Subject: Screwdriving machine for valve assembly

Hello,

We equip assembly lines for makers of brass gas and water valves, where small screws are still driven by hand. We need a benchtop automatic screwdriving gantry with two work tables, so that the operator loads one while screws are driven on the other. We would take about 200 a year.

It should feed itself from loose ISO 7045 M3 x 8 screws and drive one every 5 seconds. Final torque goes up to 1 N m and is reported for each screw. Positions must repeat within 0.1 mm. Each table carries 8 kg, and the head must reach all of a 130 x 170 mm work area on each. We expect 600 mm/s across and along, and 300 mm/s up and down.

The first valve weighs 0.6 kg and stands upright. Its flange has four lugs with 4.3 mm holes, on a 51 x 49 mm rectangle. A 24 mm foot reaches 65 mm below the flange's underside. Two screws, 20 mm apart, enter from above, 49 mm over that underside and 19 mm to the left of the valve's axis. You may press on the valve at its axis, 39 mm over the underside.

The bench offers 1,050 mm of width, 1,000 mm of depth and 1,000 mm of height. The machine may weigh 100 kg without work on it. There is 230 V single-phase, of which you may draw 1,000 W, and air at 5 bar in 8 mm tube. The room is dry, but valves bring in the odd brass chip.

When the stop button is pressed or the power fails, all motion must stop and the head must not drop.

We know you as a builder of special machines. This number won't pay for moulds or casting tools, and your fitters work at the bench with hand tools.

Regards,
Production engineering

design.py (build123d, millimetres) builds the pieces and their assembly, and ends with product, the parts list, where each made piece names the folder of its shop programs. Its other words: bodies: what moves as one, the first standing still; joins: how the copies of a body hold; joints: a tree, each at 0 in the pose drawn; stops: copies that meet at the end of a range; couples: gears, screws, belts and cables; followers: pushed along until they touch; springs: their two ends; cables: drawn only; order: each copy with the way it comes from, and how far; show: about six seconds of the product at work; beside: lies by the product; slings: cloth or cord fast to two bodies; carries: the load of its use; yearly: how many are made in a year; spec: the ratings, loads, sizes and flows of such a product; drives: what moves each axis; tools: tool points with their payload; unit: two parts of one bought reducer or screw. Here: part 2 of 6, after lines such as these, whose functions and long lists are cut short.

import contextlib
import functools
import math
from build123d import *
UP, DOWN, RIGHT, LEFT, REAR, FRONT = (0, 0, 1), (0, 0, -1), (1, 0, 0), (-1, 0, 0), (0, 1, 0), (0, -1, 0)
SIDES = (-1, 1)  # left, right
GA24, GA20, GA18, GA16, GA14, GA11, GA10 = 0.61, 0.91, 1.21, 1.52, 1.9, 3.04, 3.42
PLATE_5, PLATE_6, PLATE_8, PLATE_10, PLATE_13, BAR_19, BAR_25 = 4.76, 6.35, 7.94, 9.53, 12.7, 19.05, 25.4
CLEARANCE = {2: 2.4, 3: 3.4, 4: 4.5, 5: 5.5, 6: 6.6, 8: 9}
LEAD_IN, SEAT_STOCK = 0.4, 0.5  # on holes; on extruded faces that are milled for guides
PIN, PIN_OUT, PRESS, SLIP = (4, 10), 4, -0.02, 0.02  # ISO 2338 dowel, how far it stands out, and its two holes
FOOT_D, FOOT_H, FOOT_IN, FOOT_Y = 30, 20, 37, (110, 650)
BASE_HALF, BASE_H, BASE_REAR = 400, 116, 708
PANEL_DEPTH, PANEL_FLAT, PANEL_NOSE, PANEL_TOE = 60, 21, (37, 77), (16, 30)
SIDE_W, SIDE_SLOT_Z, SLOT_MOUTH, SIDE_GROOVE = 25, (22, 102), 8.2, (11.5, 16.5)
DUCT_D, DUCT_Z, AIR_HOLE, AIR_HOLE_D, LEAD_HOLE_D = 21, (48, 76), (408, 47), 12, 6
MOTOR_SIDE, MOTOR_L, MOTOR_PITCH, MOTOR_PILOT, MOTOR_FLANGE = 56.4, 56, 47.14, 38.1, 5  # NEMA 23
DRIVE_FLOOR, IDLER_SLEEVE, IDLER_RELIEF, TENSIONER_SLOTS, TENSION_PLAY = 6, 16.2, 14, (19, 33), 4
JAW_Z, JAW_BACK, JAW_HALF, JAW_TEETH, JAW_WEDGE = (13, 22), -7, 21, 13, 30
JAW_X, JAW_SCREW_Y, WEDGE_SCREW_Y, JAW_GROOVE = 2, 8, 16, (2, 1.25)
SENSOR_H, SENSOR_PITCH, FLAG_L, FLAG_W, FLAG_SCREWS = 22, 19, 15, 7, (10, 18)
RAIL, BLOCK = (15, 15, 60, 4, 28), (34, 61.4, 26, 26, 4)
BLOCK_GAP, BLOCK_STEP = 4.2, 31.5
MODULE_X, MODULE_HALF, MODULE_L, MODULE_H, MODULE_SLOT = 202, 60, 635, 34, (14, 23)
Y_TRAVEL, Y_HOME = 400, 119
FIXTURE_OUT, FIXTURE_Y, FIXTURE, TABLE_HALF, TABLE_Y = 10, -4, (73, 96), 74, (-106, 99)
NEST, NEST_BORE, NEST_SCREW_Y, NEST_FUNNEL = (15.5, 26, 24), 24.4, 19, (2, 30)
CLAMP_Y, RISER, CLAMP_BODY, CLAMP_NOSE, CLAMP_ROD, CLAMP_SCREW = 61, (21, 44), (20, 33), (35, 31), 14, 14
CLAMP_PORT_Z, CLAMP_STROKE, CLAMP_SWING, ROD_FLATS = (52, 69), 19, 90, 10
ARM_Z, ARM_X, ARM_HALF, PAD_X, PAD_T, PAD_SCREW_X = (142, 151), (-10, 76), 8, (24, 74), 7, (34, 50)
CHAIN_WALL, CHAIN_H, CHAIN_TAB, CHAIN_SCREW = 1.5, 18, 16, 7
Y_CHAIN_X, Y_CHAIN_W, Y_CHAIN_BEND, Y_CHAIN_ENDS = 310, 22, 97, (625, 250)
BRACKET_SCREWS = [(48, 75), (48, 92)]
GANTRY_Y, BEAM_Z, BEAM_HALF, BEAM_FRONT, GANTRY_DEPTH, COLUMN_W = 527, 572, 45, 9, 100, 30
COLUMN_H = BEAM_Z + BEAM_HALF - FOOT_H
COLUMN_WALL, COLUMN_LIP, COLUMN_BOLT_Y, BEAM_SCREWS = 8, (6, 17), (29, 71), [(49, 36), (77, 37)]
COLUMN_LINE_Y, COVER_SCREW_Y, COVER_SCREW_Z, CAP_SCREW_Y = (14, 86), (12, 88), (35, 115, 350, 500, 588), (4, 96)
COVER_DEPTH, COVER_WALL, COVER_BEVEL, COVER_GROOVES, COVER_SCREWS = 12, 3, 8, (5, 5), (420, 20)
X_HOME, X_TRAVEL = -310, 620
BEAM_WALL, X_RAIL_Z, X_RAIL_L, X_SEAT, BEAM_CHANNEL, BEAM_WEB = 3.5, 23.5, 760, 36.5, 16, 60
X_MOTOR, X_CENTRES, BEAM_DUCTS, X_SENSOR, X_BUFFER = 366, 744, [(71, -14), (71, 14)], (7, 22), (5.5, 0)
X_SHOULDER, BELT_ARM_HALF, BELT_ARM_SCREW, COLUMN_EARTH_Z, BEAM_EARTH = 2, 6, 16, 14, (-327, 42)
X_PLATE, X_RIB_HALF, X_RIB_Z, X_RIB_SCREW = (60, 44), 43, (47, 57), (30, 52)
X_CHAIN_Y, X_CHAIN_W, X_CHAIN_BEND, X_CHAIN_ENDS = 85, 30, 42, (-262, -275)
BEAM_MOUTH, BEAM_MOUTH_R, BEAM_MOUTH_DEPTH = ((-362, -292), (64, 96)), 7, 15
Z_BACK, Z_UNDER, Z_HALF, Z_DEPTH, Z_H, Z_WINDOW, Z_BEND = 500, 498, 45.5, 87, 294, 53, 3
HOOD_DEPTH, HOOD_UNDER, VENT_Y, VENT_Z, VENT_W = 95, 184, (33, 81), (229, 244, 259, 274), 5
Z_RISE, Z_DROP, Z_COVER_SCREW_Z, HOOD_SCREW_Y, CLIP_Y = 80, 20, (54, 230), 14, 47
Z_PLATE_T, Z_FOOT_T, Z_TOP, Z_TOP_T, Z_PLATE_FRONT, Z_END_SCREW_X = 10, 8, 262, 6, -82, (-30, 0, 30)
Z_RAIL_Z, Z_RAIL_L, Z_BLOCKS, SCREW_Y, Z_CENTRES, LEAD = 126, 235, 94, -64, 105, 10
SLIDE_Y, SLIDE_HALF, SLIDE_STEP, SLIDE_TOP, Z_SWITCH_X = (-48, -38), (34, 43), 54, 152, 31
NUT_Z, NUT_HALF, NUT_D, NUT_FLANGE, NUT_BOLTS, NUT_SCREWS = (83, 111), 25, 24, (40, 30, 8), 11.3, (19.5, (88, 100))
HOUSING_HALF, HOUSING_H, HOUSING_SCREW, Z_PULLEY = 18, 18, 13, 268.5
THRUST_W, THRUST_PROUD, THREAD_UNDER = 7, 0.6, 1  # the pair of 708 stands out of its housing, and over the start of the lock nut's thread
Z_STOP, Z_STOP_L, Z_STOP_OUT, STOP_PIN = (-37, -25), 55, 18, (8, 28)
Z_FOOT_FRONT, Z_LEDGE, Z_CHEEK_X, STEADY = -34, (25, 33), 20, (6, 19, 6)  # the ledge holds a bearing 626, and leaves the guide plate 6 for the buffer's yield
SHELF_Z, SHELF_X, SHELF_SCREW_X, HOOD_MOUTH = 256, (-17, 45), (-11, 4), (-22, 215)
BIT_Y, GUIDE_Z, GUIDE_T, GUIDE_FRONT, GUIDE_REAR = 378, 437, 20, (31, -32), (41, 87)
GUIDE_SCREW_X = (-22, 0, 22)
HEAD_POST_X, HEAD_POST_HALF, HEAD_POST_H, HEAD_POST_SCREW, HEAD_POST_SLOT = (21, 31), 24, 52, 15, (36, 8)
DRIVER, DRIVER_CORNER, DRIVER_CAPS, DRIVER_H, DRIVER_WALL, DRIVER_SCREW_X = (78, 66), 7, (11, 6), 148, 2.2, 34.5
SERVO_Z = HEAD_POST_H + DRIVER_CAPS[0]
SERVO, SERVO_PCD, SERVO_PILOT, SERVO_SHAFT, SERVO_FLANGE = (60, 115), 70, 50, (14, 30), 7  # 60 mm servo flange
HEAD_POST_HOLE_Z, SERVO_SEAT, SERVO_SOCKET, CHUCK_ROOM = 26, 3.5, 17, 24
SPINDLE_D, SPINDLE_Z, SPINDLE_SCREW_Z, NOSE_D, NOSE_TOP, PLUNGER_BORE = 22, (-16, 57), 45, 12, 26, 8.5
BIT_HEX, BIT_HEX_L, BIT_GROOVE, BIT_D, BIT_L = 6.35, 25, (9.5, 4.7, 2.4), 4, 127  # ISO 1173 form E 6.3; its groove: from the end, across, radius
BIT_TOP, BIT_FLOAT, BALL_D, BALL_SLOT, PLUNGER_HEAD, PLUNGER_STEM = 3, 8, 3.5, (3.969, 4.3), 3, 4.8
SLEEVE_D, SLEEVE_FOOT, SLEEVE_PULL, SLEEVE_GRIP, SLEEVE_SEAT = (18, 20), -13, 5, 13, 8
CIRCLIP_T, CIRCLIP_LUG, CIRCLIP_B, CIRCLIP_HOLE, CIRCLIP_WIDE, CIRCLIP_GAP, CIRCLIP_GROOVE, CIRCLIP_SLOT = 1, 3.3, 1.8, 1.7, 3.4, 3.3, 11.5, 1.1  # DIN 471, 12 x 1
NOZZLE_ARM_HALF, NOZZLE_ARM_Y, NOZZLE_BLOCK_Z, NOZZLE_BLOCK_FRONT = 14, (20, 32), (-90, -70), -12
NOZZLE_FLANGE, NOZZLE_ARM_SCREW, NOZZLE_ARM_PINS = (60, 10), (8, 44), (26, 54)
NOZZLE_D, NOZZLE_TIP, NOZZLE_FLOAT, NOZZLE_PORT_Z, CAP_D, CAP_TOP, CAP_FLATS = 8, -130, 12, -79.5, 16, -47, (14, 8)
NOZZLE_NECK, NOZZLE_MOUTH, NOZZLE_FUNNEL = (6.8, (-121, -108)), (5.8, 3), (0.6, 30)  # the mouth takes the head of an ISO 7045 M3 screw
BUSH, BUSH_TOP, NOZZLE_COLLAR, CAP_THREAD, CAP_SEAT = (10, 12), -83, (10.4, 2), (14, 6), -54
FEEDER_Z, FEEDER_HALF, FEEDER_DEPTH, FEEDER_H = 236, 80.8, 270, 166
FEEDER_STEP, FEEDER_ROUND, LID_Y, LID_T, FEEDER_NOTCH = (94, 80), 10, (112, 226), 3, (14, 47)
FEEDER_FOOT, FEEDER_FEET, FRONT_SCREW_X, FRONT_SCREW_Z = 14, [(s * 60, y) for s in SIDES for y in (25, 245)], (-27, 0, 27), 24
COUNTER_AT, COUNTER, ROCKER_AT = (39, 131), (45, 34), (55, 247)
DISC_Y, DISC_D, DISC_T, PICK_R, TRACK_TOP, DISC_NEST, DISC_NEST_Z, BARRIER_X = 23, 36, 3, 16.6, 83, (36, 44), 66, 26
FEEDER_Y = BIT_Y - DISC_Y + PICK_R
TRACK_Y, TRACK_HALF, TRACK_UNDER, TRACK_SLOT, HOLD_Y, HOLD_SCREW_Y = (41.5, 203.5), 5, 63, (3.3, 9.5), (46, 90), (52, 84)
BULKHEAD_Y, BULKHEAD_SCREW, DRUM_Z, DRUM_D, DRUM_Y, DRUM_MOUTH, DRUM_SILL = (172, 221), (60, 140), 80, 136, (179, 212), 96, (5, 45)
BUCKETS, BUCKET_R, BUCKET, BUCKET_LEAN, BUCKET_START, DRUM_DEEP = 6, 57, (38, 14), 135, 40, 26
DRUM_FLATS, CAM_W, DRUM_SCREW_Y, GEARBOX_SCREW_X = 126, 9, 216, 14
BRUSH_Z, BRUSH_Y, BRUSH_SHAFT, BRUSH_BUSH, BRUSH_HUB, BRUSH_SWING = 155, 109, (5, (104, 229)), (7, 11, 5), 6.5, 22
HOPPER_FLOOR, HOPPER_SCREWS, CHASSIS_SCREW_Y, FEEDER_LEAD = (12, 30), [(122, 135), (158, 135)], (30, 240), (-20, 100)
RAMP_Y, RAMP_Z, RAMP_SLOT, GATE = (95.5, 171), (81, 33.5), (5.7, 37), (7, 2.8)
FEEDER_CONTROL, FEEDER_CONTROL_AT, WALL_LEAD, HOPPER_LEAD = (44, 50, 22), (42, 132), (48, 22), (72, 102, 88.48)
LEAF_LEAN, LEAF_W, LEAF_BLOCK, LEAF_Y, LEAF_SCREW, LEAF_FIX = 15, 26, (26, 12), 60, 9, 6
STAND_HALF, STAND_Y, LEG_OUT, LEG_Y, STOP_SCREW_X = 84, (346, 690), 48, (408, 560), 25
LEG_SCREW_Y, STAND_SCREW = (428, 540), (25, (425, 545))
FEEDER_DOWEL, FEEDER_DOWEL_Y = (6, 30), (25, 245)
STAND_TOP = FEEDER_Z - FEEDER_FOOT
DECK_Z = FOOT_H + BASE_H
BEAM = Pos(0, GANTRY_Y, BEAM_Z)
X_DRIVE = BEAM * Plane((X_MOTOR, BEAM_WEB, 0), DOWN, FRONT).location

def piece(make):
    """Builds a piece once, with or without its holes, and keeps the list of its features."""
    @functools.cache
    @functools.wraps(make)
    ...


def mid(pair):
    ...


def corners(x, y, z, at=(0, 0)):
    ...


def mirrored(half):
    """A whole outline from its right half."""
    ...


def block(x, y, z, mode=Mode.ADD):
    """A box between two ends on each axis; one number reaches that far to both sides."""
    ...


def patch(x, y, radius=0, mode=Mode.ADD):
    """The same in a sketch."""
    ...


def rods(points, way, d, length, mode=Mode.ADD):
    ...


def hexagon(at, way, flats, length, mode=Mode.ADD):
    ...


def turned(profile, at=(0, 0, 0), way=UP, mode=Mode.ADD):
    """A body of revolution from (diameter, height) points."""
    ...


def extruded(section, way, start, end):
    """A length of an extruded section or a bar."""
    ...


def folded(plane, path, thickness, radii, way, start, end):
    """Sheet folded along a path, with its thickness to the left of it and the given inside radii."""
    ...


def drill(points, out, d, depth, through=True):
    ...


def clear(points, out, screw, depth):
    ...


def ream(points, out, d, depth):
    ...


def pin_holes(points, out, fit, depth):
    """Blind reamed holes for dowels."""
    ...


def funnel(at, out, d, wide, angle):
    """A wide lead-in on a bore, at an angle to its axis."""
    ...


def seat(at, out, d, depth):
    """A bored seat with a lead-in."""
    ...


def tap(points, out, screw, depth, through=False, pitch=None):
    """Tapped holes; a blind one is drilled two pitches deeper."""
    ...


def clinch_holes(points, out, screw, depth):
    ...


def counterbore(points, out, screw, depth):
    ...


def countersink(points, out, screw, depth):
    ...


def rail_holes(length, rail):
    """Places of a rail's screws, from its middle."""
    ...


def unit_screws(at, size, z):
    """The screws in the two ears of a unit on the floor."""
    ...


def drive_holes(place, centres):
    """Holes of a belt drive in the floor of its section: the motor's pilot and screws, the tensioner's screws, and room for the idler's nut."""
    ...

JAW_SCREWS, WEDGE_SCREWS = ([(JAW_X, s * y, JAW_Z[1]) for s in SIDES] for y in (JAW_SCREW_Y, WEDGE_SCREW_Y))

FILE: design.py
@piece
def make_nest():
    """Takes the foot of the valve."""
    with BuildPart() as nest:
        with BuildSketch():
            patch(NEST[0], NEST[1], 3)
        extrude(amount=NEST[2])
        drill([(0, 0, NEST[2])], UP, NEST_BORE, 10, False)
        funnel((0, 0, NEST[2]), UP, NEST_BORE, *NEST_FUNNEL)
        tap([(0, s * NEST_SCREW_Y, 0) for s in SIDES], DOWN, 4, 12)
    return nest.part


@piece
def make_clamp_riser():
    with BuildPart() as riser:
        with BuildSketch():
            patch(RISER[0], RISER[0], 2)
        extrude(amount=RISER[1])
        clear(corners(CLAMP_SCREW, CLAMP_SCREW, RISER[1]), UP, 5, RISER[1])
    return riser.part


@piece
def make_clamp_arm():
    """Its groove sits on the flats of the clamp's rod."""
    high = ARM_Z[1] - ARM_Z[0]
    with BuildPart() as arm:
        with BuildSketch():
            patch(ARM_X, ARM_HALF, 2)
        extrude(amount=high)
        block(ROD_FLATS / 2 + 0.03, ARM_HALF, (0, 2), Mode.SUBTRACT)
        clear([(0, 0, high)], UP, 6, high)
        tap([(x, 0, 0) for x in PAD_SCREW_X], DOWN, 3, 6)
    return arm.part


@piece
def make_clamp_pad():
    with BuildPart() as pad:
        with BuildSketch():
            patch(PAD_X, ARM_HALF - 1, 2)
        extrude(amount=-PAD_T)
        counterbore([(x, 0, -PAD_T) for x in PAD_SCREW_X], DOWN, 3, PAD_T)
    return pad.part


Y_CHAIN_OUT, Y_CHAIN_TAB = Y_CHAIN_X - MODULE_X - FIXTURE_OUT, Y_CHAIN_ENDS[1] - PANEL_DEPTH - Y_HOME - FIXTURE_Y


@piece
def make_table_chain_bracket():
    """Turned over for the left table."""
    with BuildPart() as bracket:
        with BuildSketch():
            patch((BRACKET_SCREWS[0][0] - 9, Y_CHAIN_OUT + Y_CHAIN_W / 2 + 1), (Y_CHAIN_TAB - 10, Y_CHAIN_TAB + 40), 3)
        extrude(amount=GA14 / 2, both=True)
        clear([(x, y, GA14 / 2) for x, y in BRACKET_SCREWS], UP, 4, GA14)
        clinch_holes([(Y_CHAIN_OUT + s * CHAIN_SCREW, Y_CHAIN_TAB + CHAIN_TAB / 2, GA14 / 2) for s in SIDES], UP, 3, GA14)
    return bracket.part


# ---------------------------------------------------------------- gantry

X_RAIL_SCREWS = [(x, s * X_RAIL_Z) for s in SIDES for x in rail_holes(X_RAIL_L, RAIL)]
X_PLATE_Y, BELT_ARM_FACE, X_SEAT_Z = (1, X_SEAT - RAIL[4]), BEAM_WEB - JAW_Z[1], (BEAM_CHANNEL - 1, X_RAIL_Z + RAIL[0] / 2)
X_BLOCK_SCREWS = [(x, X_PLATE_Y[0], z) for a, b, _ in corners(BLOCK_STEP, X_RAIL_Z, 0) for x, z, _ in corners(BLOCK[3] / 2, BLOCK[2] / 2, 0, (a, b))]
X_JAW_SCREWS, X_ARM_SCREWS = [(y, X_PLATE_Y[1], -x) for x, y, _ in JAW_SCREWS], [(s * BELT_ARM_SCREW, X_PLATE_Y[0], 0) for s in SIDES]


def column(s):
    """A channel that opens outward and hides bolts and cables. x = 0 is its inner face."""
    across, out, beam = lambda *ends: tuple(s * u for u in ends), (s, 0, 0), BEAM_Z - FOOT_H
    with BuildPart() as post:
        with BuildSketch(mode=Mode.PRIVATE) as section:
            patch(across(0, COLUMN_W), (0, GANTRY_DEPTH), 1.5)
            patch(across(COLUMN_WALL, COLUMN_W - COLUMN_LIP[0]), (COLUMN_WALL, GANTRY_DEPTH - COLUMN_WALL), 1.5, Mode.SUBTRACT)
            patch(across(COLUMN_WALL + 2, COLUMN_W), (COLUMN_LIP[1], GANTRY_DEPTH - COLUMN_LIP[1]), mode=Mode.SUBTRACT)
            for y in COLUMN_LINE_Y:
                patch(across(0, 0.8), (y - 1, y + 1), mode=Mode.SUBTRACT)
        extruded(section, UP, 0, COLUMN_H)
        inside = (-s, 0, 0)
        clear([(0, y, z) for y in COLUMN_BOLT_Y for z in SIDE_SLOT_Z], inside, 8, COLUMN_WALL)
        clear([(0, y, beam + k * z) for y, z in BEAM_SCREWS for k in SIDES], inside, 6, COLUMN_WALL)
        drill([(0, GANTRY_DEPTH / 2, z) for z in DUCT_Z] + [(0, y, beam + z) for y, z in BEAM_DUCTS], inside, DUCT_D, COLUMN_WALL)
        tap([(0, X_BUFFER[0], beam + X_BUFFER[1])], inside, 4, 6)
        if s < 0:
            tap([(0, X_SENSOR[0], beam + X_SENSOR[1] + k * SENSOR_PITCH / 2) for k in SIDES], inside, 3, 6)
            drill([(0, X_SENSOR[0] + 18, beam + X_SENSOR[1])], inside, 10, COLUMN_WALL)
        tap([(0, GANTRY_DEPTH / 2, COLUMN_EARTH_Z)], inside, 4, COLUMN_WALL, True)
        tap([(s * COLUMN_W, y, z) for y in COVER_SCREW_Y for z in COVER_SCREW_Z], out, 3, COLUMN_LIP[0], True)
        tap([(s * (COVER_SCREWS[0] - BASE_HALF), 0, beam + k * COVER_SCREWS[1]) for k in SIDES], FRONT, 4, COLUMN_WALL, True)
        tap([(s * COLUMN_W / 2, y, COLUMN_H) for y in CAP_SCREW_Y], UP, 3, 8)
    return post.part


@piece
def make_left_column():
    return column(-1)


@piece
def make_right_column():
    return column(1)


@piece
def make_column_cover():
    with BuildPart() as cover:
        with BuildSketch(Plane.YZ):
            patch((1, GANTRY_DEPTH - 1), (0, COLUMN_H), 1)
        extrude(amount=GA14)
        clear([(GA14, y, z) for y in COVER_SCREW_Y for z in COVER_SCREW_Z], RIGHT, 3, GA14)
    return cover.part


@piece
def make_column_cap():
    with BuildPart() as cap:
        with BuildSketch():
            patch(COLUMN_W / 2 + 1, (0, GANTRY_DEPTH), 2)
        extrude(amount=GA14)
        clear([(0, y, GA14) for y in CAP_SCREW_Y], UP, 3, GA14)
    return cap.part


@piece
def make_beam():
    """Open in front for the belt and the rails, which lie on milled seats against shoulders; a closed chamber behind takes the cables."""
    room, floor, pad = BEAM_HALF - BEAM_WALL, BEAM_WEB - DRIVE_FLOOR, X_SEAT + 8
    with BuildPart() as beam:
        with BuildSketch(Plane.YZ, mode=Mode.PRIVATE) as section:
            patch((BEAM_FRONT, GANTRY_DEPTH), BEAM_HALF, 1.5)
            patch((BEAM_FRONT, X_SEAT - X_SHOULDER), room, mode=Mode.SUBTRACT)
            patch((BEAM_FRONT, X_SEAT - SEAT_STOCK), X_SEAT_Z[1] - SEAT_STOCK, mode=Mode.SUBTRACT)
            patch((BEAM_FRONT, floor), BEAM_CHANNEL, mode=Mode.SUBTRACT)
            patch((BEAM_WEB, GANTRY_DEPTH - BEAM_WALL), room, 1.5, Mode.SUBTRACT)
            for s in SIDES:
                patch((pad, floor), (s * (BEAM_CHANNEL + BEAM_WALL), s * 30), 1.5, Mode.SUBTRACT)
                patch((BEAM_SCREWS[1][0] - 6, BEAM_SCREWS[1][0] + 6), (s * 31, s * (room + 2)), 1.5)
        extruded(section, RIGHT, -BASE_HALF, BASE_HALF)
        block(BASE_HALF, (BEAM_FRONT, X_SEAT), X_SEAT_Z[1], Mode.SUBTRACT)
        with BuildSketch(Plane.XZ.offset(-GANTRY_DEPTH)):
            patch((X_MOTOR - 30, X_MOTOR + 30), 30, 4)  # the motor's end stands out here
        extrude(amount=BEAM_WALL, mode=Mode.SUBTRACT)
        with BuildSketch(Plane.XY.offset(BEAM_HALF)):
            patch(*BEAM_MOUTH, BEAM_MOUTH_R)
        extrude(amount=-BEAM_MOUTH_DEPTH, mode=Mode.SUBTRACT)
        drive_holes(BEAM.inverse() * X_DRIVE, X_CENTRES)
        tap([(x, X_SEAT, z) for x, z in X_RAIL_SCREWS], FRONT, 4, 8, True)
        tap([(X_CHAIN_ENDS[0] - CHAIN_TAB / 2, X_CHAIN_Y + s * CHAIN_SCREW, BEAM_HALF) for s in SIDES[1:]], UP, 3, BEAM_WALL, True)
        tap([(X_CHAIN_ENDS[0] - CHAIN_TAB / 2, X_CHAIN_Y - CHAIN_SCREW, BEAM_HALF)], UP, 3, 7)
        tap([(*BEAM_EARTH, BEAM_HALF)], UP, 4, 9)
        for s in SIDES:
            tap([(s * BASE_HALF, y, k * z) for y, z in BEAM_SCREWS for k in SIDES], (s, 0, 0), 6, 14)
    return beam.part


COVER_HALF, COVER_FACE = BASE_HALF + COLUMN_W + GA14, [(COVER_BEVEL - COVER_DEPTH, BEAM_HALF), (-COVER_DEPTH, BEAM_HALF - COVER_BEVEL)]
COVER_FLOOR, COVER_RIB = (COVER_WALL - COVER_DEPTH, BEAM_HALF - COVER_BEVEL - 1), (COVER_SCREWS[1] - 4, COVER_SCREWS[1] + 4)


@piece
def make_beam_cover():
    face, wall = -COVER_DEPTH, COVER_WALL
    with BuildPart() as cover:
        with BuildSketch(Plane.YZ, mode=Mode.PRIVATE) as section:
            outer = [(0, BEAM_HALF), *COVER_FACE]
            inner = [COVER_FLOOR, (face + COVER_BEVEL + 1, BEAM_HALF - wall), (0, BEAM_HALF - wall)]
            Polygon(*outer, *[(y, -z) for y, z in outer[::-1] + inner[::-1]], *inner, align=None)
            for s in SIDES:
                patch((face + 1, 0), (s * COVER_RIB[0], s * COVER_RIB[1]))  # ribs for the screws
            with Locations((face, 0)):
                with GridLocations(1, COVER_GROOVES[1], 1, COVER_GROOVES[0]):
                    Rectangle(1.4, 2, mode=Mode.SUBTRACT)
        extruded(section, RIGHT, -COVER_HALF, COVER_HALF)
        countersink([(x, face, z) for x, z, _ in corners(*COVER_SCREWS, 0)], FRONT, 4, COVER_DEPTH)
    return cover.part


@piece
def make_x_carriage():
    """A plate on the four blocks, whose two ribs reach forward over and under the beam cover"""
    front = Z_BACK - GANTRY_Y
    with BuildPart() as carriage:
        block(X_PLATE[0], X_PLATE_Y, X_PLATE[1])
        block(X_RIB_HALF, X_PLATE_Y, X_RIB_Z[1])
        fillet([e for e in carriage.edges().filter_by(Axis.Y) if abs(e.center().X) < X_RIB_HALF + 1 and abs(e.center().Z) < X_RIB_Z[0]], 7)
        for s in SIDES:
            block(X_RIB_HALF, (front, X_PLATE_Y[0]), (s * X_RIB_Z[0], s * X_RIB_Z[1]))
        counterbore(X_BLOCK_SCREWS, FRONT, 4, X_PLATE_Y[1] - X_PLATE_Y[0])
        counterbore(X_ARM_SCREWS, FRONT, 4, X_PLATE_Y[1] - X_PLATE_Y[0])
        ream([(0, X_PLATE_Y[1], 0)], REAR, PIN[0] + SLIP, X_PLATE_Y[1] - X_PLATE_Y[0])
        tap([(x, front, z) for x, z, _ in corners(*X_RIB_SCREW, 0)], FRONT, 5, 13)
        tap([(-X_PLATE[0], mid(X_PLATE_Y), X_SENSOR[1] + z) for z in FLAG_SCREWS], LEFT, 3, 6)
    return carriage.part


@piece
def make_belt_arm():
    """Reaches between the rows of blocks, from the jaw's dowel to its own in the carriage"""
    with BuildPart() as arm:
        block(JAW_HALF, (X_PLATE_Y[1], BELT_ARM_FACE), BELT_ARM_HALF)
        counterbore(X_JAW_SCREWS, FRONT, 3, BELT_ARM_FACE - X_PLATE_Y[1])
        tap([(x, X_PLATE_Y[1], z) for x, _, z in X_ARM_SCREWS], FRONT, 4, 10.5)
        pin_holes([(0, X_PLATE_Y[1], 0)], FRONT, PRESS, PIN[1] - PIN_OUT)
        pin_holes([(0, BELT_ARM_FACE, -JAW_X)], REAR, SLIP, PIN_OUT + 0.5)
    return arm.part


# ---------------------------------------------------------------- Z unit

Z_MOTOR_Y, Z_SEAM = SCREW_Y + Z_CENTRES, Z_TOP + Z_TOP_T / 2
Z_RIB_SCREWS = [(x, -Z_PLATE_T, z) for x, z, _ in corners(*X_RIB_SCREW, 0, (0, BEAM_Z - Z_UNDER))]
Z_BLOCK_SCREWS = [(x, SLIDE_Y[0], z) for s in SIDES for x, z, _ in corners(BLOCK[2] / 2, BLOCK[3] / 2, 0, (0, Z_BLOCKS + s * BLOCK_STEP))]
Z_NUT_SCREWS = [(s * NUT_SCREWS[0], z) for s in SIDES for z in NUT_SCREWS[1]]
Z_PIN_Z = Z_STOP_L - Z_STOP_OUT + Z_DROP + STOP_PIN[0] / 2
Z_LEAD = (-35, Z_TOP - 23)
Z_WINDOW_FRONT, Z_LID_GAP = Z_BEND + GA16 + 0.5 - Z_DEPTH, 0.4


@piece
def make_z_back_plate():
    with BuildPart() as plate:
        block(Z_HALF, (-Z_PLATE_T, 0), (Z_FOOT_T, Z_TOP))
        tap([(0, -Z_PLATE_T, Z_RAIL_Z + z) for z in rail_holes(Z_RAIL_L, RAIL)], FRONT, 4, Z_PLATE_T, True)
        counterbore(Z_RIB_SCREWS, FRONT, 5, Z_PLATE_T)
        drill([(Z_LEAD[0], -Z_PLATE_T, Z_LEAD[1])], FRONT, 10, Z_PLATE_T)
        tap([(x, -Z_PLATE_T / 2, Z_TOP) for x in Z_END_SCREW_X], UP, 5, 12)
        tap([(x / 2, -Z_PLATE_T / 2, Z_FOOT_T) for x in Z_END_SCREW_X[::2]], DOWN, 5, 11)
        for s in SIDES:
            tap([(s * Z_HALF, -Z_PLATE_T / 2, z) for z in Z_COVER_SCREW_Z], (s, 0, 0), 3, 6)
    return plate.part


@piece
def make_z_bottom_plate():
    """Its foot carries the lower stop; two cheeks rise to a ledge, which passes the slide and steadies the ball screw."""
    (under, top), slot, deep = Z_LEDGE, (SLIDE_Y[0] - 1, Z_FOOT_FRONT), STEADY[2] + 0.5
    with BuildPart() as plate:
        with BuildSketch():
            patch(Z_HALF, (Z_PLATE_FRONT, 0), 3)
            patch(SLIDE_HALF[0] + 3, slot, 3.5, Mode.SUBTRACT)
        extrude(amount=top)
        block(Z_HALF, (Z_PLATE_FRONT, Z_FOOT_FRONT), (0, under), Mode.SUBTRACT)
        block(Z_HALF, (-Z_PLATE_T - 0.5, 0), (Z_FOOT_T, top), Mode.SUBTRACT)
        block(Z_CHEEK_X, (slot[1], 0), (Z_FOOT_T, top), Mode.SUBTRACT)
        seat((0, SCREW_Y, top), UP, STEADY[1], deep)  # the bearing is free to float
        drill([(0, SCREW_Y, top - deep)], UP, 15, top - deep - under)
        drill([(*Z_STOP, top)], UP, CLEARANCE[5], top - Z_FOOT_T, False)
        tap([(*Z_STOP, 0)], DOWN, 5, Z_FOOT_T, True)
        countersink([(x / 2, -Z_PLATE_T / 2, 0) for x in Z_END_SCREW_X[::2]], DOWN, 5, Z_FOOT_T)
    return plate.part


@piece
def make_z_top_plate():
    rear = HOOD_DEPTH - GA16
    with BuildPart() as plate:
        with BuildSketch():
            patch(Z_HALF, (Z_PLATE_FRONT, rear), 4)
            for d, places in ((MOTOR_PILOT + 0.3, [(0, Z_MOTOR_Y)]), (CLEARANCE[5], corners(MOTOR_PITCH / 2, MOTOR_PITCH / 2, 0, (0, Z_MOTOR_Y)))):
                with Locations(*places):
                    SlotCenterToCenter(TENSION_PLAY, d, rotation=90, mode=Mode.SUBTRACT)  # the motor slides to tension the belt
        extrude(amount=Z_TOP_T)
        drill([(0, SCREW_Y, Z_TOP_T)], UP, 18, Z_TOP_T)
        clear(corners(HOUSING_SCREW, HOUSING_SCREW, Z_TOP_T, (0, SCREW_Y)), UP, 4, Z_TOP_T)
        clear([(x, -Z_PLATE_T / 2, Z_TOP_T) for x in Z_END_SCREW_X], UP, 5, Z_TOP_T)
        tap([(Z_SWITCH_X, mid(SLIDE_Y), Z_TOP_T)], UP, 4, Z_TOP_T, True)
        tap([(-Z_SWITCH_X + s * SENSOR_PITCH / 2, mid(SLIDE_Y), Z_TOP_T) for s in SIDES], UP, 3, Z_TOP_T, True)
        tap([(x, rear, Z_TOP_T / 2) for x in SHELF_SCREW_X], REAR, 3, 6.5)
        tap([(-Z_HALF, y, Z_TOP_T / 2) for y in (HOOD_SCREW_Y, CLIP_Y)], LEFT, 3, 6.5)
        tap([(Z_HALF, HOOD_SCREW_Y, Z_TOP_T / 2)], RIGHT, 3, 6.5)
    return plate.part


@piece
def make_bearing_housing():
    """Clamps the outer rings of the ball screw's pair of 708 bearings against the top plate; its screws take 1 N m and threadlocker"""
    deep = 2 * THRUST_W - THRUST_PROUD
    with BuildPart() as housing:
        with BuildSketch():
            patch(HOUSING_HALF, HOUSING_HALF, 3)
        extrude(amount=-HOUSING_H)
        seat((0, 0, 0), UP, 22, deep)
        drill([(0, 0, -deep)], UP, 17, HOUSING_H - deep)
        tap(corners(HOUSING_SCREW, HOUSING_SCREW, 0), UP, 4, 12)
    return housing.part


@piece
def make_z_slide():
    foot = GUIDE_Z - Z_UNDER
    thick = SLIDE_Y[1] - SLIDE_Y[0]
    with BuildPart() as slide:
        with BuildSketch(Plane.XZ.offset(-SLIDE_Y[1])) as outline:
            Polygon(*mirrored([(SLIDE_HALF[0], foot), (SLIDE_HALF[0], SLIDE_STEP), (SLIDE_HALF[1], SLIDE_STEP), (SLIDE_HALF[1], SLIDE_TOP)]), align=None)
            fillet([v for v in outline.vertices() if abs(v.X) < SLIDE_HALF[0] + 1 and v.Y > 0], 3.5)
        extrude(amount=thick)
        counterbore(Z_BLOCK_SCREWS, FRONT, 4, thick)
        tap([(x, SLIDE_Y[0], z) for x, z in Z_NUT_SCREWS], FRONT, 4, thick, True)
        ream([(Z_STOP[0], SLIDE_Y[1], Z_PIN_Z)], REAR, STOP_PIN[0] - 0.02, thick)
        tap([(x, mid(SLIDE_Y), foot) for x in GUIDE_SCREW_X], DOWN, 5, 12)
        tap([(x - Z_SWITCH_X, mid(SLIDE_Y), SLIDE_TOP) for x in FLAG_SCREWS], UP, 3, 6)
    return slide.part


@piece
def make_nut_block():
    half, high = SLIDE_Y[0] - SCREW_Y, NUT_Z[1] - NUT_Z[0]
    with BuildPart() as mount:
        with BuildSketch():
            patch(NUT_HALF, half, 1)
        extrude(amount=-high)
        seat((0, 0, 0), UP, NUT_D, high)
        tap(corners(NUT_BOLTS, NUT_BOLTS, 0), UP, 4, 10)
        clear([(x, -half, z - NUT_Z[1]) for x, z in Z_NUT_SCREWS], FRONT, 4, 2 * half)
    return mount.part


def lid_flange(web, way, z, down, length):
    """A flange from the web at y = web of a three-sided cover, which closes it at height z."""
    bend, inner = Z_BEND + GA16, Z_HALF - Z_BEND - 0.5
    block(Z_HALF + GA16, (web, web + way * (bend + 0.5)), (z, z + down * (bend + 0.5)), Mode.SUBTRACT)
    path = [(web, z + down * (bend + 2)), (web, z), (web + way * length, z)]
    folded(Plane.YZ, path if way * down > 0 else path[::-1], GA16, [Z_BEND], RIGHT, -inner, inner)
    block(Z_HALF - Z_LID_GAP, (web + way * (bend + 2), web + way * length), (z, z + down * GA16))


@piece
def make_z_cover():
    out = Z_HALF + GA16
    with BuildPart() as cover:
        folded(Plane.XY, [(-out, 0), (-out, -Z_DEPTH), (out, -Z_DEPTH), (out, 0)], GA16, [Z_BEND] * 2, UP, 0, Z_H)
        lid_flange(-Z_DEPTH, 1, Z_H, -1, Z_DEPTH)
        block(out, (-Z_DEPTH, Z_WINDOW_FRONT), (0, Z_WINDOW), Mode.SUBTRACT)
        for s in SIDES:
            clear([(s * out, -Z_PLATE_T / 2, z) for z in Z_COVER_SCREW_Z], (s, 0, 0), 3, GA16)
    return cover.part


@piece
def make_motor_hood():
    out = Z_HALF + GA16
    with BuildPart() as hood:
        folded(Plane.XY, [(out, 0.3), (out, HOOD_DEPTH), (-out, HOOD_DEPTH), (-out, 0.3)], GA16, [Z_BEND] * 2, UP, HOOD_UNDER, Z_H)
        lid_flange(HOOD_DEPTH, -1, Z_H, -1, HOOD_DEPTH - 0.3)
        lid_flange(HOOD_DEPTH, -1, HOOD_UNDER, 1, HOOD_DEPTH - 0.3)
        with BuildSketch(Plane.YZ):
            with Locations(*[(mid(VENT_Y), z) for z in VENT_Z]):
                SlotOverall(VENT_Y[1] - VENT_Y[0], VENT_W)
        extrude(amount=out, both=True, mode=Mode.SUBTRACT)
        clear([(x, HOOD_DEPTH, Z_SEAM) for x in SHELF_SCREW_X], REAR, 3, GA16)
        drill([(HOOD_MOUTH[0], HOOD_DEPTH, HOOD_MOUTH[1])], REAR, DUCT_D, GA16)
        clear([(-out, y, Z_SEAM) for y in (HOOD_SCREW_Y, CLIP_Y)], LEFT, 3, GA16)
        clear([(out, HOOD_SCREW_Y, Z_SEAM)], RIGHT, 3, GA16)
    return hood.part


SHELF_SCREWS = [(X_CHAIN_ENDS[1] - X_HOME - CHAIN_TAB / 2, GANTRY_Y + X_CHAIN_Y - Z_BACK + s * CHAIN_SCREW, SHELF_Z) for s in SIDES]


@piece
def make_head_chain_bracket():
    with BuildPart() as bracket:
        folded(Plane.YZ, [(HOOD_DEPTH, Z_SEAM + 7), (HOOD_DEPTH, SHELF_Z - GA16), (HOOD_DEPTH + X_CHAIN_W + 4, SHELF_Z - GA16)], GA16, [GA16], RIGHT, *SHELF_X)
        block((SHELF_SCREW_X[1] + 8, SHELF_X[1]), (HOOD_DEPTH, HOOD_DEPTH + 2 * GA16 + 1), (SHELF_Z - GA16, Z_H), Mode.SUBTRACT)
        clear([(x, HOOD_DEPTH + GA16, Z_SEAM) for x in SHELF_SCREW_X], REAR, 3, GA16)
        clinch_holes(SHELF_SCREWS, UP, 3, GA16)
    return bracket.part


# ---------------------------------------------------------------- screwdriver

SLIDE_MID = Z_BACK + mid(SLIDE_Y) - BIT_Y
SERVO_SCREW = SERVO_PCD / math.sqrt(8)
NOZZLE_ARM_SCREWS = [(s * NOZZLE_ARM_SCREW[0], NOZZLE_ARM_SCREW[1]) for s in SIDES]
POST_PINS, ARM_PINS = [(s * mid(HEAD_POST_X), 0) for s in SIDES], [(0, y) for y in NOZZLE_ARM_PINS]


@piece
def make_guide_plate():
    """Dowels set the servo above it and the nozzle below it on one axis."""
    with BuildPart() as plate:
        with BuildSketch() as outline:
            Polygon(*mirrored([GUIDE_FRONT, (GUIDE_FRONT[0], 26), (GUIDE_REAR[0], 48), GUIDE_REAR]), align=None)
            fillet([v for v in outline.vertices() if v.Y < 0], 3)
            fillet([v for v in outline.vertices() if 20 < v.Y < 30], 10)
        extrude(amount=-GUIDE_T)
        drill([(0, 0, 0)], UP, CHUCK_ROOM, GUIDE_T)
        pin_holes([(x, y, 0) for x, y in POST_PINS], UP, SLIP, PIN_OUT + 0.5)
        pin_holes([(x, y, -GUIDE_T) for x, y in ARM_PINS], DOWN, SLIP, PIN_OUT + 0.5)
        tap([(x, y, -GUIDE_T) for x, y in NOZZLE_ARM_SCREWS], DOWN, 4, 12)
        counterbore([(x, SLIDE_MID, -GUIDE_T) for x in GUIDE_SCREW_X], DOWN, 5, GUIDE_T)
        counterbore(corners(mid(HEAD_POST_X), HEAD_POST_SCREW, -GUIDE_T), DOWN, 4, GUIDE_T)
    return plate.part


@piece
def make_driver_post():
    with BuildPart() as post:
        with BuildSketch(Plane.YZ):
            patch(HEAD_POST_HALF, (0, HEAD_POST_H))
            with Locations((0, HEAD_POST_H / 2)):
                SlotOverall(*HEAD_POST_SLOT, rotation=90, mode=Mode.SUBTRACT)
        extrude(amount=(HEAD_POST_X[1] - HEAD_POST_X[0]) / 2, both=True)
        for z, out in ((0, DOWN), (HEAD_POST_H, UP)):
            tap([(0, s * HEAD_POST_SCREW, z) for s in SIDES], out, 4, 11)
            ream([(0, 0, z)], out, PIN[0] + PRESS, HEAD_POST_H / 2 - HEAD_POST_SLOT[0] / 2 + 1)
        tap([(0, -HEAD_POST_HALF, HEAD_POST_HOLE_Z)], FRONT, 3, 6)
    return post.part


def driver_outline(inset=0):
    x, y, corner = DRIVER[0] / 2 - inset, DRIVER[1] / 2 - inset, DRIVER_CORNER - inset * 0.6
    return mirrored([(x - corner, -y), (x, corner - y), (x, y - corner), (x - corner, y)])


@piece
def make_driver_flange():
    """The driver's lower cap, on which the servo stands."""
    high = DRIVER_CAPS[0]
    with BuildPart() as flange:
        with BuildSketch():
            Polygon(*driver_outline(), align=None)
        extrude(amount=-high)
        seat((0, 0, 0), UP, SERVO_PILOT, SERVO_SEAT)  # 60 mm servo flange
        drill([(0, 0, -SERVO_SEAT)], UP, SPINDLE_D + 3, high - SERVO_SEAT)
        pin_holes([(x, y, -high) for x, y in POST_PINS], DOWN, SLIP, PIN_OUT + 0.5)
        tap(corners(SERVO_SCREW, SERVO_SCREW, 0), UP, 5, high, True)
        counterbore(corners(mid(HEAD_POST_X), HEAD_POST_SCREW, 0), UP, 4, high)
        counterbore([(s * DRIVER_SCREW_X, 0, -high) for s in SIDES], DOWN, 3, high)
    return flange.part


@piece
def make_driver_cover():
    with BuildPart() as cover:
        with BuildSketch(mode=Mode.PRIVATE) as section:
            Polygon(*driver_outline(), align=None)
            fillet(section.vertices(), 3)
            Polygon(*driver_outline(DRIVER_WALL), align=None, mode=Mode.SUBTRACT)
            for s in SIDES:
                patch((s * (DRIVER_SCREW_X - 3.5), s * (DRIVER[0] / 2 - 1)), 3.5, 1)  # screw ribs
        extruded(section, UP, 0, DRIVER_H)
        for z, out in ((0, DOWN), (DRIVER_H, UP)):
            tap([(s * DRIVER_SCREW_X, 0, z) for s in SIDES], out, 3, 9.5)
    return cover.part

@piece
def make_driver_cap():
    high = DRIVER_CAPS[1]
    with BuildPart() as cap:
        with BuildSketch():
            Polygon(*driver_outline(), align=None)
        extrude(amount=high)
        countersink([(s * DRIVER_SCREW_X, 0, high) for s in SIDES], UP, 3, high)
        drill([(0, 0, high)], UP, SERVO_SOCKET + 0.5, high)
    return cap.part


SHAFT_END = SERVO_Z - SERVO_SHAFT[1]
BIT_TIP, BALL_Z, NOSE_FIT = BIT_TOP - BIT_L, BIT_TOP - BIT_GROOVE[0], NOSE_D - 0.05
SPINDLE_OUTSIDE = [(NOSE_FIT - 1, SPINDLE_Z[0]), (NOSE_FIT, SPINDLE_Z[0] + 0.5), (NOSE_FIT, NOSE_TOP), (SPINDLE_D - 1, NOSE_TOP), (SPINDLE_D, NOSE_TOP + 0.5), (SPINDLE_D, SPINDLE_Z[1] - 0.5), (SPINDLE_D - 1, SPINDLE_Z[1])]
SPINDLE_INSIDE = [(SERVO_SHAFT[0] + 1, SPINDLE_Z[1]), (SERVO_SHAFT[0], SPINDLE_Z[1] - 0.5), (SERVO_SHAFT[0], SHAFT_END - 1), (PLUNGER_BORE, SHAFT_END - 1), (PLUNGER_BORE, BIT_TOP), (6.3, BIT_TOP), (6.3, SPINDLE_Z[0])]
SPINDLE_HEX = BIT_HEX + 0.08  # ISO 1173 form F 6.3 allows 6.39 to 6.45; the bit slides in it


@piece
def make_spindle():
    """Sits on the servo's shaft and drives the bit by its hexagon. The ball that holds the bit floats with it along the slot."""
    (slot, depth), groove, wide = BALL_SLOT, CIRCLIP_GROOVE, CIRCLIP_SLOT
    with BuildPart() as spindle:
        turned(SPINDLE_OUTSIDE + SPINDLE_INSIDE)
        turned([(groove, SLEEVE_FOOT - wide), (NOSE_D, SLEEVE_FOOT - wide), (NOSE_D, SLEEVE_FOOT), (groove, SLEEVE_FOOT)], mode=Mode.SUBTRACT)
        hexagon((0, 0, SPINDLE_Z[0]), UP, SPINDLE_HEX, BIT_TOP - SPINDLE_Z[0], Mode.SUBTRACT)  # ISO 1173 form F 6.3
        with BuildPart(mode=Mode.SUBTRACT) as cut:  # its round floor opens 3.3 wide, and keeps the ball when no bit is in
            with BuildSketch(Plane.YZ.offset(depth - slot / 2)):
                with Locations((0, BALL_Z + BIT_FLOAT / 2)):
                    SlotCenterToCenter(BIT_FLOAT, slot, rotation=90)
            extrude(amount=NOSE_D / 2)
            fillet(cut.edges().group_by(Axis.X)[0], slot / 2 - 0.01)
        tap([(0, -SPINDLE_D / 2, SPINDLE_SCREW_Z)], FRONT, 5, 5, True)
    return spindle.part


PLUNGER_TOP, SLEEVE_TOP = SHAFT_END - BIT_FLOAT, NOSE_TOP - SLEEVE_PULL
PLUNGER_OUTSIDE = [(PLUNGER_STEM - 1, PLUNGER_TOP), (PLUNGER_STEM, PLUNGER_TOP - 0.5), (PLUNGER_STEM, BIT_TOP + PLUNGER_HEAD), (PLUNGER_BORE - 0.2, BIT_TOP + PLUNGER_HEAD), (PLUNGER_BORE - 0.2, BIT_TOP)]


@piece
def make_bit_plunger():
    """Takes both ends of the float: its head on the spindle's shoulder, its stem on the servo's shaft"""
    with BuildPart() as plunger:
        turned([(0, PLUNGER_TOP), *PLUNGER_OUTSIDE, (0, BIT_TOP)])
    return plunger.part


SLEEVE_OUTSIDE = [(SLEEVE_D[0] - 1, SLEEVE_FOOT), (SLEEVE_D[0], SLEEVE_FOOT + 0.5), (SLEEVE_D[0], SLEEVE_GRIP), (SLEEVE_D[1], SLEEVE_GRIP + 1), (SLEEVE_D[1], SLEEVE_TOP - 0.5), (SLEEVE_D[1] - 1, SLEEVE_TOP)]
SLEEVE_INSIDE = [(15, SLEEVE_TOP), (15, SLEEVE_SEAT), (NOSE_D, SLEEVE_SEAT), (NOSE_D, BALL_Z - 2), (13.8, BALL_Z - 2.9), (13.8, SLEEVE_FOOT)]


@piece
def make_pull_sleeve():
    """Keeps the ball in the bit's groove; pulled up, it lets the bit go"""
    with BuildPart() as sleeve:
        turned(SLEEVE_OUTSIDE + SLEEVE_INSIDE)
    return sleeve.part


@piece
def make_nozzle_arm():
    """Its foot is the vacuum chamber. It comes off downward for a change of bit, and goes back on two dowels."""
    (low, high), (front, back), rear, flange = NOZZLE_BLOCK_Z, NOZZLE_ARM_Y, NOZZLE_FLANGE[0], -GUIDE_T - NOZZLE_FLANGE[1]
    with BuildPart() as arm:
        with BuildSketch(Plane.YZ) as outline:
            Polygon((NOZZLE_BLOCK_FRONT, low), (back, low), (back, flange), (rear, flange), (rear, -GUIDE_T), (front, -GUIDE_T), (front, high), (NOZZLE_BLOCK_FRONT, high), align=None)
            fillet([outline.vertices().sort_by_distance(p)[0] for p in ((front, high), (back, low), (back, flange))], 7)
        extrude(amount=NOZZLE_ARM_HALF, both=True)
        drill([(0, 0, high)], UP, CAP_THREAD[0] - 1, high - BUSH_TOP, False)
        tap([(0, 0, high)], UP, CAP_THREAD[0], CAP_THREAD[1] + 1.5, pitch=1)
        ream([(0, 0, low)], DOWN, BUSH[0], BUSH_TOP - low)
        for s in SIDES:
            tap([(s * NOZZLE_ARM_HALF, 0, NOZZLE_PORT_Z)], (s, 0, 0), 5, 8.5, True)
        clear([(x, y, -GUIDE_T) for x, y in NOZZLE_ARM_SCREWS], UP, 4, NOZZLE_FLANGE[1])
        pin_holes([(x, y, -GUIDE_T) for x, y in ARM_PINS], UP, PRESS, PIN[1] - PIN_OUT)
    return arm.part


COLLAR_TOP, NOZZLE_FIT = BUSH_TOP + NOZZLE_COLLAR[1], NOZZLE_D - 0.03
NOZZLE_OUTSIDE = [(NOZZLE_FIT - 0.3, NOZZLE_TIP), (NOZZLE_FIT, NOZZLE_TIP + 0.15), (NOZZLE_FIT, BUSH_TOP), (NOZZLE_COLLAR[0], BUSH_TOP), (NOZZLE_COLLAR[0], COLLAR_TOP)]
NOZZLE_INSIDE = [(4.6, COLLAR_TOP), (4.6, NOZZLE_TIP + NOZZLE_MOUTH[1]), (NOZZLE_MOUTH[0], NOZZLE_TIP + NOZZLE_MOUTH[1]), (NOZZLE_MOUTH[0], NOZZLE_TIP)]


@piece
def make_nozzle():
    neck, (low, high) = NOZZLE_NECK
    with BuildPart() as nozzle:
        turned(NOZZLE_OUTSIDE + NOZZLE_INSIDE)
        turned([(neck, low), (NOZZLE_D, low), (NOZZLE_D, high), (neck, high)], mode=Mode.SUBTRACT)
        funnel((0, 0, NOZZLE_TIP), DOWN, NOZZLE_MOUTH[0], *NOZZLE_FUNNEL)
    return nozzle.part


CAP_FOOT = NOZZLE_BLOCK_Z[1] - CAP_THREAD[1]
CAP_OUTSIDE = [(CAP_THREAD[0] - 1.4, CAP_FOOT), (CAP_THREAD[0], CAP_FOOT + 0.7), (CAP_THREAD[0], NOZZLE_BLOCK_Z[1] - 2), (CAP_THREAD[0] - 1.4, NOZZLE_BLOCK_Z[1] - 2), (CAP_THREAD[0] - 1.4, NOZZLE_BLOCK_Z[1]),
               (CAP_D, NOZZLE_BLOCK_Z[1]), (CAP_D, CAP_TOP - 1), (CAP_D - 2, CAP_TOP)]
CAP_INSIDE = [(BIT_D + 0.3, CAP_TOP), (BIT_D + 0.3, CAP_SEAT + 1.9), (6.5, CAP_SEAT + 1.9), (6.5, CAP_SEAT), (9.4, CAP_SEAT), (9.4, COLLAR_TOP + NOZZLE_FLOAT), (10.7, COLLAR_TOP + NOZZLE_FLOAT), (10.7, CAP_FOOT)]


@piece
def make_spring_cap():
    """Closes the vacuum chamber, seals round the bit and holds the nozzle's spring."""
    with BuildPart() as cap:
        turned(CAP_OUTSIDE + CAP_INSIDE)
        for s in SIDES:
            block((s * CAP_FLATS[0] / 2, s * CAP_D), CAP_D, (CAP_TOP - CAP_FLATS[1], CAP_TOP), Mode.SUBTRACT)
    return cap.part


def coil(outer, wire, length):
    with BuildPart() as spring:
        turned([(outer - 2 * wire, 0), (outer, 0), (outer, length), (outer - 2 * wire, length)])
    return spring.part


# The bit presses with 8 to 43 N; the sleeve pulls with 5 N; the nozzle is held out with 4.9 N, against 3 N of vacuum.
BIT_SPRING, NOZZLE_SPRING = (7.2, 1, SHAFT_END - BIT_TOP - PLUNGER_HEAD), (8.8, 0.7, CAP_SEAT - 0.8 - COLLAR_TOP)  # across, wire, fitted length
SLEEVE_SPRING = (14.4, 0.8, NOSE_TOP - SLEEVE_SEAT)


@piece
def make_bit_spring():
    return coil(*BIT_SPRING)


@piece
def make_nozzle_spring():
    return coil(*NOZZLE_SPRING)


@piece
def make_sleeve_spring():
    return coil(*SLEEVE_SPRING)


# ---------------------------------------------------------------- presenter and its stand

LEG_X, LEG_H = LEG_OUT - PLATE_10 / 2, STAND_TOP - PLATE_10 - PLATE_8 - DECK_Z
FEEDER_ROOM = FEEDER_DEPTH + 2  # between the stops, over the heads of the rear screws
FEEDER_MID, STOP_SCREW_Y = FEEDER_Y + FEEDER_ROOM / 2, FEEDER_ROOM / 2 + 18
LID_UNDER, POST_MID = FEEDER_H - LID_T, GA18 + PLATE_6 / 2
LEAF_SHIFT = math.tan(math.radians(LEAF_LEAN))
UPPER_BLOCK_Y = LEAF_Y + (TRACK_UNDER - PLATE_8 - LEAF_BLOCK[1]) * LEAF_SHIFT
SIDE_SCREWS = [*((y, PLATE_8 / 2) for y in CHASSIS_SCREW_Y), *((y + PLATE_6 / 2, BULKHEAD_SCREW[1]) for y in BULKHEAD_Y), *HOPPER_SCREWS]
LEAF_BASE_SCREWS = [(0, LEAF_Y + s * LEAF_FIX, 0) for s in SIDES]
UNDER_SCREWS = [*((s * BULKHEAD_SCREW[0], y + PLATE_6 / 2, 0) for s in SIDES for y in BULKHEAD_Y), *((s * 15, POST_MID, 0) for s in SIDES)]


@piece
def make_stand_foot():
    with BuildPart() as foot:
        with BuildSketch():
            patch(LEG_OUT, LEG_Y, 1)
        extrude(amount=PLATE_8)
        countersink([(s * LEG_X, y, 0) for s in SIDES for y in LEG_SCREW_Y], DOWN, 3, PLATE_8)
        clear([(s * STAND_SCREW[0], y, PLATE_8) for s in SIDES for y in STAND_SCREW[1]], UP, 4, PLATE_8)
    return foot.part


@piece
def make_stand_leg():
    with BuildPart() as leg:
        block(PLATE_10 / 2, LEG_Y, (0, LEG_H))
        tap([(0, y, 0) for y in LEG_SCREW_Y], DOWN, 3, 10)
        tap([(0, y, LEG_H) for y in LEG_SCREW_Y], UP, 4, 12)
    return leg.part


@piece
def make_stand_plate():
    with BuildPart() as plate:
        with BuildSketch():
            patch(STAND_HALF, STAND_Y, 2)
        extrude(amount=-PLATE_10)
        countersink([(s * LEG_X, y, 0) for s in SIDES for y in LEG_SCREW_Y], UP, 4, PLATE_10)
        tap(corners(STOP_SCREW_X, STOP_SCREW_Y, 0, (0, FEEDER_MID)), UP, 4, PLATE_10, True)
        drill([(FEEDER_LEAD[0], FEEDER_Y + FEEDER_LEAD[1], 0)], UP, 22, PLATE_10)
        ream([(0, FEEDER_Y + y, 0) for y in FEEDER_DOWEL_Y], UP, FEEDER_DOWEL[0] + PRESS, PLATE_10)
    return plate.part


@piece
def make_stand_stop():
    """Guides the presenter down onto its dowels; y = 0 is the presenter's middle."""
    face = FEEDER_ROOM / 2 + 0.3
    with BuildPart() as stop:
        with BuildSketch() as outline:
            patch(STAND_HALF, (face, face + 11.7))
            patch(40, (face, STOP_SCREW_Y + 6))
            fillet([v for v in outline.vertices() if abs(v.X) < 41 and face + 1 < v.Y < STOP_SCREW_Y], 7)
        extrude(amount=12)
        block(STAND_HALF, (face, face + 11.7), (12, 18))
        clear([(s * STOP_SCREW_X, STOP_SCREW_Y, 12) for s in SIDES], UP, 4, 12)
    return stop.part


@piece
def make_presenter_chassis():
    with BuildPart() as chassis:
        block(FEEDER_HALF, (GA18, FEEDER_DEPTH - GA18), (0, PLATE_8))
        tap([(x, y, 0) for x, y in FEEDER_FEET], DOWN, 4, PLATE_8, True)
        clear(UNDER_SCREWS + LEAF_BASE_SCREWS, DOWN, 3, PLATE_8)
        drill([(*FEEDER_LEAD, 0)], DOWN, 16, PLATE_8)
        ream([(0, FEEDER_DOWEL_Y[0], 0)], DOWN, FEEDER_DOWEL[0] + 0.03, PLATE_8)  # under the disc: it fixes the pick-up point
        drill([(0, FEEDER_DOWEL_Y[1], 0)], DOWN, FEEDER_DOWEL[0] + 0.5, PLATE_8)  # only keeps it from turning
        tap(unit_screws(FEEDER_CONTROL_AT, FEEDER_CONTROL, 0), DOWN, 4, PLATE_8, True)
        tap([(s * BULKHEAD_SCREW[0], FEEDER_DEPTH - GA18, PLATE_8 / 2) for s in SIDES], REAR, 3, 6.5)
        for s in SIDES:
            tap([(s * FEEDER_HALF, y, PLATE_8 / 2) for y in CHASSIS_SCREW_Y], (s, 0, 0), 3, 6.5)
    return chassis.part


@piece
def make_presenter_side():
    with BuildPart() as side:
        with BuildSketch(Plane.YZ) as outline:
            Polygon((0, 0), (FEEDER_DEPTH, 0), (FEEDER_DEPTH, FEEDER_H), (FEEDER_STEP[0], FEEDER_H), FEEDER_STEP, (0, FEEDER_STEP[1]), align=None)
            fillet(outline.vertices().sort_by_distance((FEEDER_STEP[0], FEEDER_H))[0], FEEDER_ROUND + GA18)
            fillet([outline.vertices().sort_by_distance(p)[0] for p in ((0, FEEDER_STEP[1]), (FEEDER_DEPTH, FEEDER_H))], 2 * GA18)
        extrude(amount=GA18)
        clear([(GA18, y, z) for y, z in SIDE_SCREWS], RIGHT, 3, GA18)
    return side.part


@piece
def make_presenter_front():
    (back, step), half = FEEDER_STEP, FEEDER_HALF - 0.2
    with BuildPart() as front:
        folded(Plane.YZ, [(LID_Y[0], FEEDER_H), (back, FEEDER_H), (back, step), (0, step), (0, 0)], GA18, [FEEDER_ROUND, GA18, GA18], RIGHT, -half, half)
        block(FEEDER_NOTCH[0], (0, GA18), (FEEDER_NOTCH[1], step), Mode.SUBTRACT)
        block(DISC_NEST[0] + 1, (0, DISC_NEST[1] + 1), (step - 2 * GA18 - 0.6, step), Mode.SUBTRACT)
        block((-GATE[0], TRACK_HALF + 9), (DISC_NEST[1], back - GA18), (step - GA18, step), Mode.SUBTRACT)
        block(GATE[0], (back - GA18, back + GA18), (step - GA18, TRACK_TOP + GATE[1]), Mode.SUBTRACT)  # the gate, behind which the brush sweeps
        block((TRACK_HALF, FEEDER_HALF), (back - GA18 - 1, back + GA18), (step - GA18, step + GA18), Mode.SUBTRACT)  # relief
        block((COUNTER_AT[0] - 19, COUNTER_AT[0] + 19), (back, back + GA18), (COUNTER_AT[1] - 13, COUNTER_AT[1] + 13), Mode.SUBTRACT)
        clear([(x, 0, FRONT_SCREW_Z) for x in FRONT_SCREW_X], FRONT, 3, GA18)
    return front.part


@piece
def make_presenter_back():
    half = FEEDER_HALF - 0.2
    with BuildPart() as back:
        folded(Plane.YZ, [(FEEDER_DEPTH, 0), (FEEDER_DEPTH, FEEDER_H), (LID_Y[1], FEEDER_H)], GA18, [GA18], RIGHT, -half, half)
        with Locations((*ROCKER_AT, FEEDER_H)):
            Box(19.2, 13, 2 * GA18, mode=Mode.SUBTRACT)
        clear([(s * BULKHEAD_SCREW[0], FEEDER_DEPTH, PLATE_8 / 2) for s in SIDES], REAR, 3, GA18)
    return back.part


@piece
def make_presenter_lid():
    with BuildPart() as lid:
        with BuildSketch():
            patch(FEEDER_HALF - 0.4, (LID_Y[0] + 0.4, LID_Y[1] - 0.4), 2)
        extrude(amount=LID_T)
        drill([(-40, LID_Y[0] + 35, LID_T)], UP, 20, LID_T)  # finger hole
    return lid.part


@piece
def make_hopper():
    floor, (half, _) = HOPPER_FLOOR[1] - GA16, HOPPER_FLOOR
    right = [(half, floor), (FEEDER_HALF, floor + FEEDER_HALF - half), (FEEDER_HALF, LID_UNDER)]
    with BuildPart() as hopper:
        folded(Plane.XZ, [(-x, z) for x, z in right[::-1]] + right, GA16, [GA16] * 4, REAR, FEEDER_STEP[0] + GA18 + 0.3, BULKHEAD_Y[0] - 0.3)
        block(FEEDER_HALF, (FEEDER_STEP[0], FEEDER_STEP[0] + FEEDER_ROUND + 3), (LID_UNDER - FEEDER_ROUND, LID_UNDER), Mode.SUBTRACT)
        drill([HOPPER_LEAD], (1, 0, -1), LEAD_HOLE_D, GA16 + 0.1)
        for s in SIDES:
            clinch_holes([(s * FEEDER_HALF, y, z) for y, z in HOPPER_SCREWS], (s, 0, 0), 3, GA16)
    return hopper.part


RAMP = Plane((0, RAMP_Y[0], RAMP_Z[0]), RIGHT, (0, RAMP_Z[0] - RAMP_Z[1], RAMP_Y[1] - RAMP_Y[0]))


@piece
def make_hopper_ramp():
    """Closes the hopper's front round the track, and slopes 32 degrees down to the drum"""
    length = math.dist(*zip(RAMP_Y, RAMP_Z))
    front, rear = (HOPPER_FLOOR[0] + z - HOPPER_FLOOR[1] - 0.8 for z in RAMP_Z)
    with BuildPart() as ramp:
        with BuildSketch():
            Polygon((-front, 0), (front, 0), (rear, length), (-rear, length), align=None)
            patch(RAMP_SLOT[0], (-2, RAMP_SLOT[1]), 1, Mode.SUBTRACT)
        extrude(amount=GA16)
    return ramp.part


def bulkhead(rear):
    """A wall across the presenter, before or behind the drum"""
    with BuildPart() as wall:
        block(FEEDER_HALF, (0, PLATE_6), (PLATE_8, LID_UNDER))
        if rear:
            drill([(0, 0, DRUM_Z)], FRONT, 12.2, PLATE_6)
            countersink([(s * GEARBOX_SCREW_X, 0, DRUM_Z) for s in SIDES], FRONT, 3, PLATE_6)
        else:
            drill([(0, 0, DRUM_Z)], FRONT, DRUM_MOUTH, PLATE_6)
            funnel((0, PLATE_6, DRUM_Z), REAR, DRUM_MOUTH, *DRUM_SILL)
        ream([(0, 0 if rear else PLATE_6, BRUSH_Z)], FRONT if rear else REAR, BRUSH_BUSH[0], PLATE_6)
        drill([(WALL_LEAD[0], 0, WALL_LEAD[1])], FRONT, 16, PLATE_6)
        tap([(s * BULKHEAD_SCREW[0], PLATE_6 / 2, PLATE_8) for s in SIDES], DOWN, 3, 9.5)
        for s in SIDES:
            tap([(s * FEEDER_HALF, PLATE_6 / 2, BULKHEAD_SCREW[1])], (s, 0, 0), 3, 6.5)
    return wall.part


@piece
def make_hopper_wall():
    return bulkhead(False)


@piece
def make_drum_wall():
    return bulkhead(True)


DRUM_L, DRUM_HUB = DRUM_Y[1] - DRUM_Y[0], BULKHEAD_Y[1] - 1 - DRUM_Y[0]
DRUM_OUTSIDE = [(DRUM_D - 1, 0), (DRUM_D, 0.5), (DRUM_D, DRUM_L), (20, DRUM_L), (20, DRUM_HUB - 0.5), (19, DRUM_HUB)]


@piece
def make_drum():
    """Six hooked buckets carry screws over the top and tip them onto the wings. Its flats and lands rock the brush"""
    with BuildPart() as drum:
        turned(DRUM_OUTSIDE + [(6, DRUM_HUB), (6, 0)])
        with BuildSketch():
            Circle(DRUM_MOUTH / 2)
            with PolarLocations(BUCKET_R, BUCKETS, BUCKET_START):
                with Locations(Rot(0, 0, BUCKET_LEAN) * Pos(BUCKET[0] / 2, 0)):
                    SlotCenterToCenter(*BUCKET)
        extrude(amount=DRUM_DEEP, mode=Mode.SUBTRACT)
        with BuildSketch():
            with PolarLocations(DRUM_FLATS / 2, BUCKETS, BUCKET_START + 180 / BUCKETS):
                Rectangle(DRUM_D - DRUM_FLATS, DRUM_D / 2, align=(Align.MIN, Align.CENTER))
        extrude(amount=CAM_W, mode=Mode.SUBTRACT)
        tap([(10, 0, DRUM_SCREW_Y - DRUM_Y[0])], RIGHT, 4, 8, True)
    return drum.part


LEVER_Y = BULKHEAD_Y[0] + PLATE_6 + 1.2  # behind the flange of its bush
COLLAR_Y = BULKHEAD_Y[0] - 0.2
BRUSH_AXIS = Pos(0, 0, BRUSH_Z)
BRUSH_FRAME = BRUSH_AXIS * Pos(0, BRUSH_Y, 0) * Rot(0, -BRUSH_SWING / 2, 0)


@piece
def make_brush_shaft():
    with BuildPart() as shaft:
        rods([(0, BRUSH_SHAFT[1][0], 0)], REAR, BRUSH_SHAFT[0], BRUSH_SHAFT[1][1] - BRUSH_SHAFT[1][0])
    return shaft.part
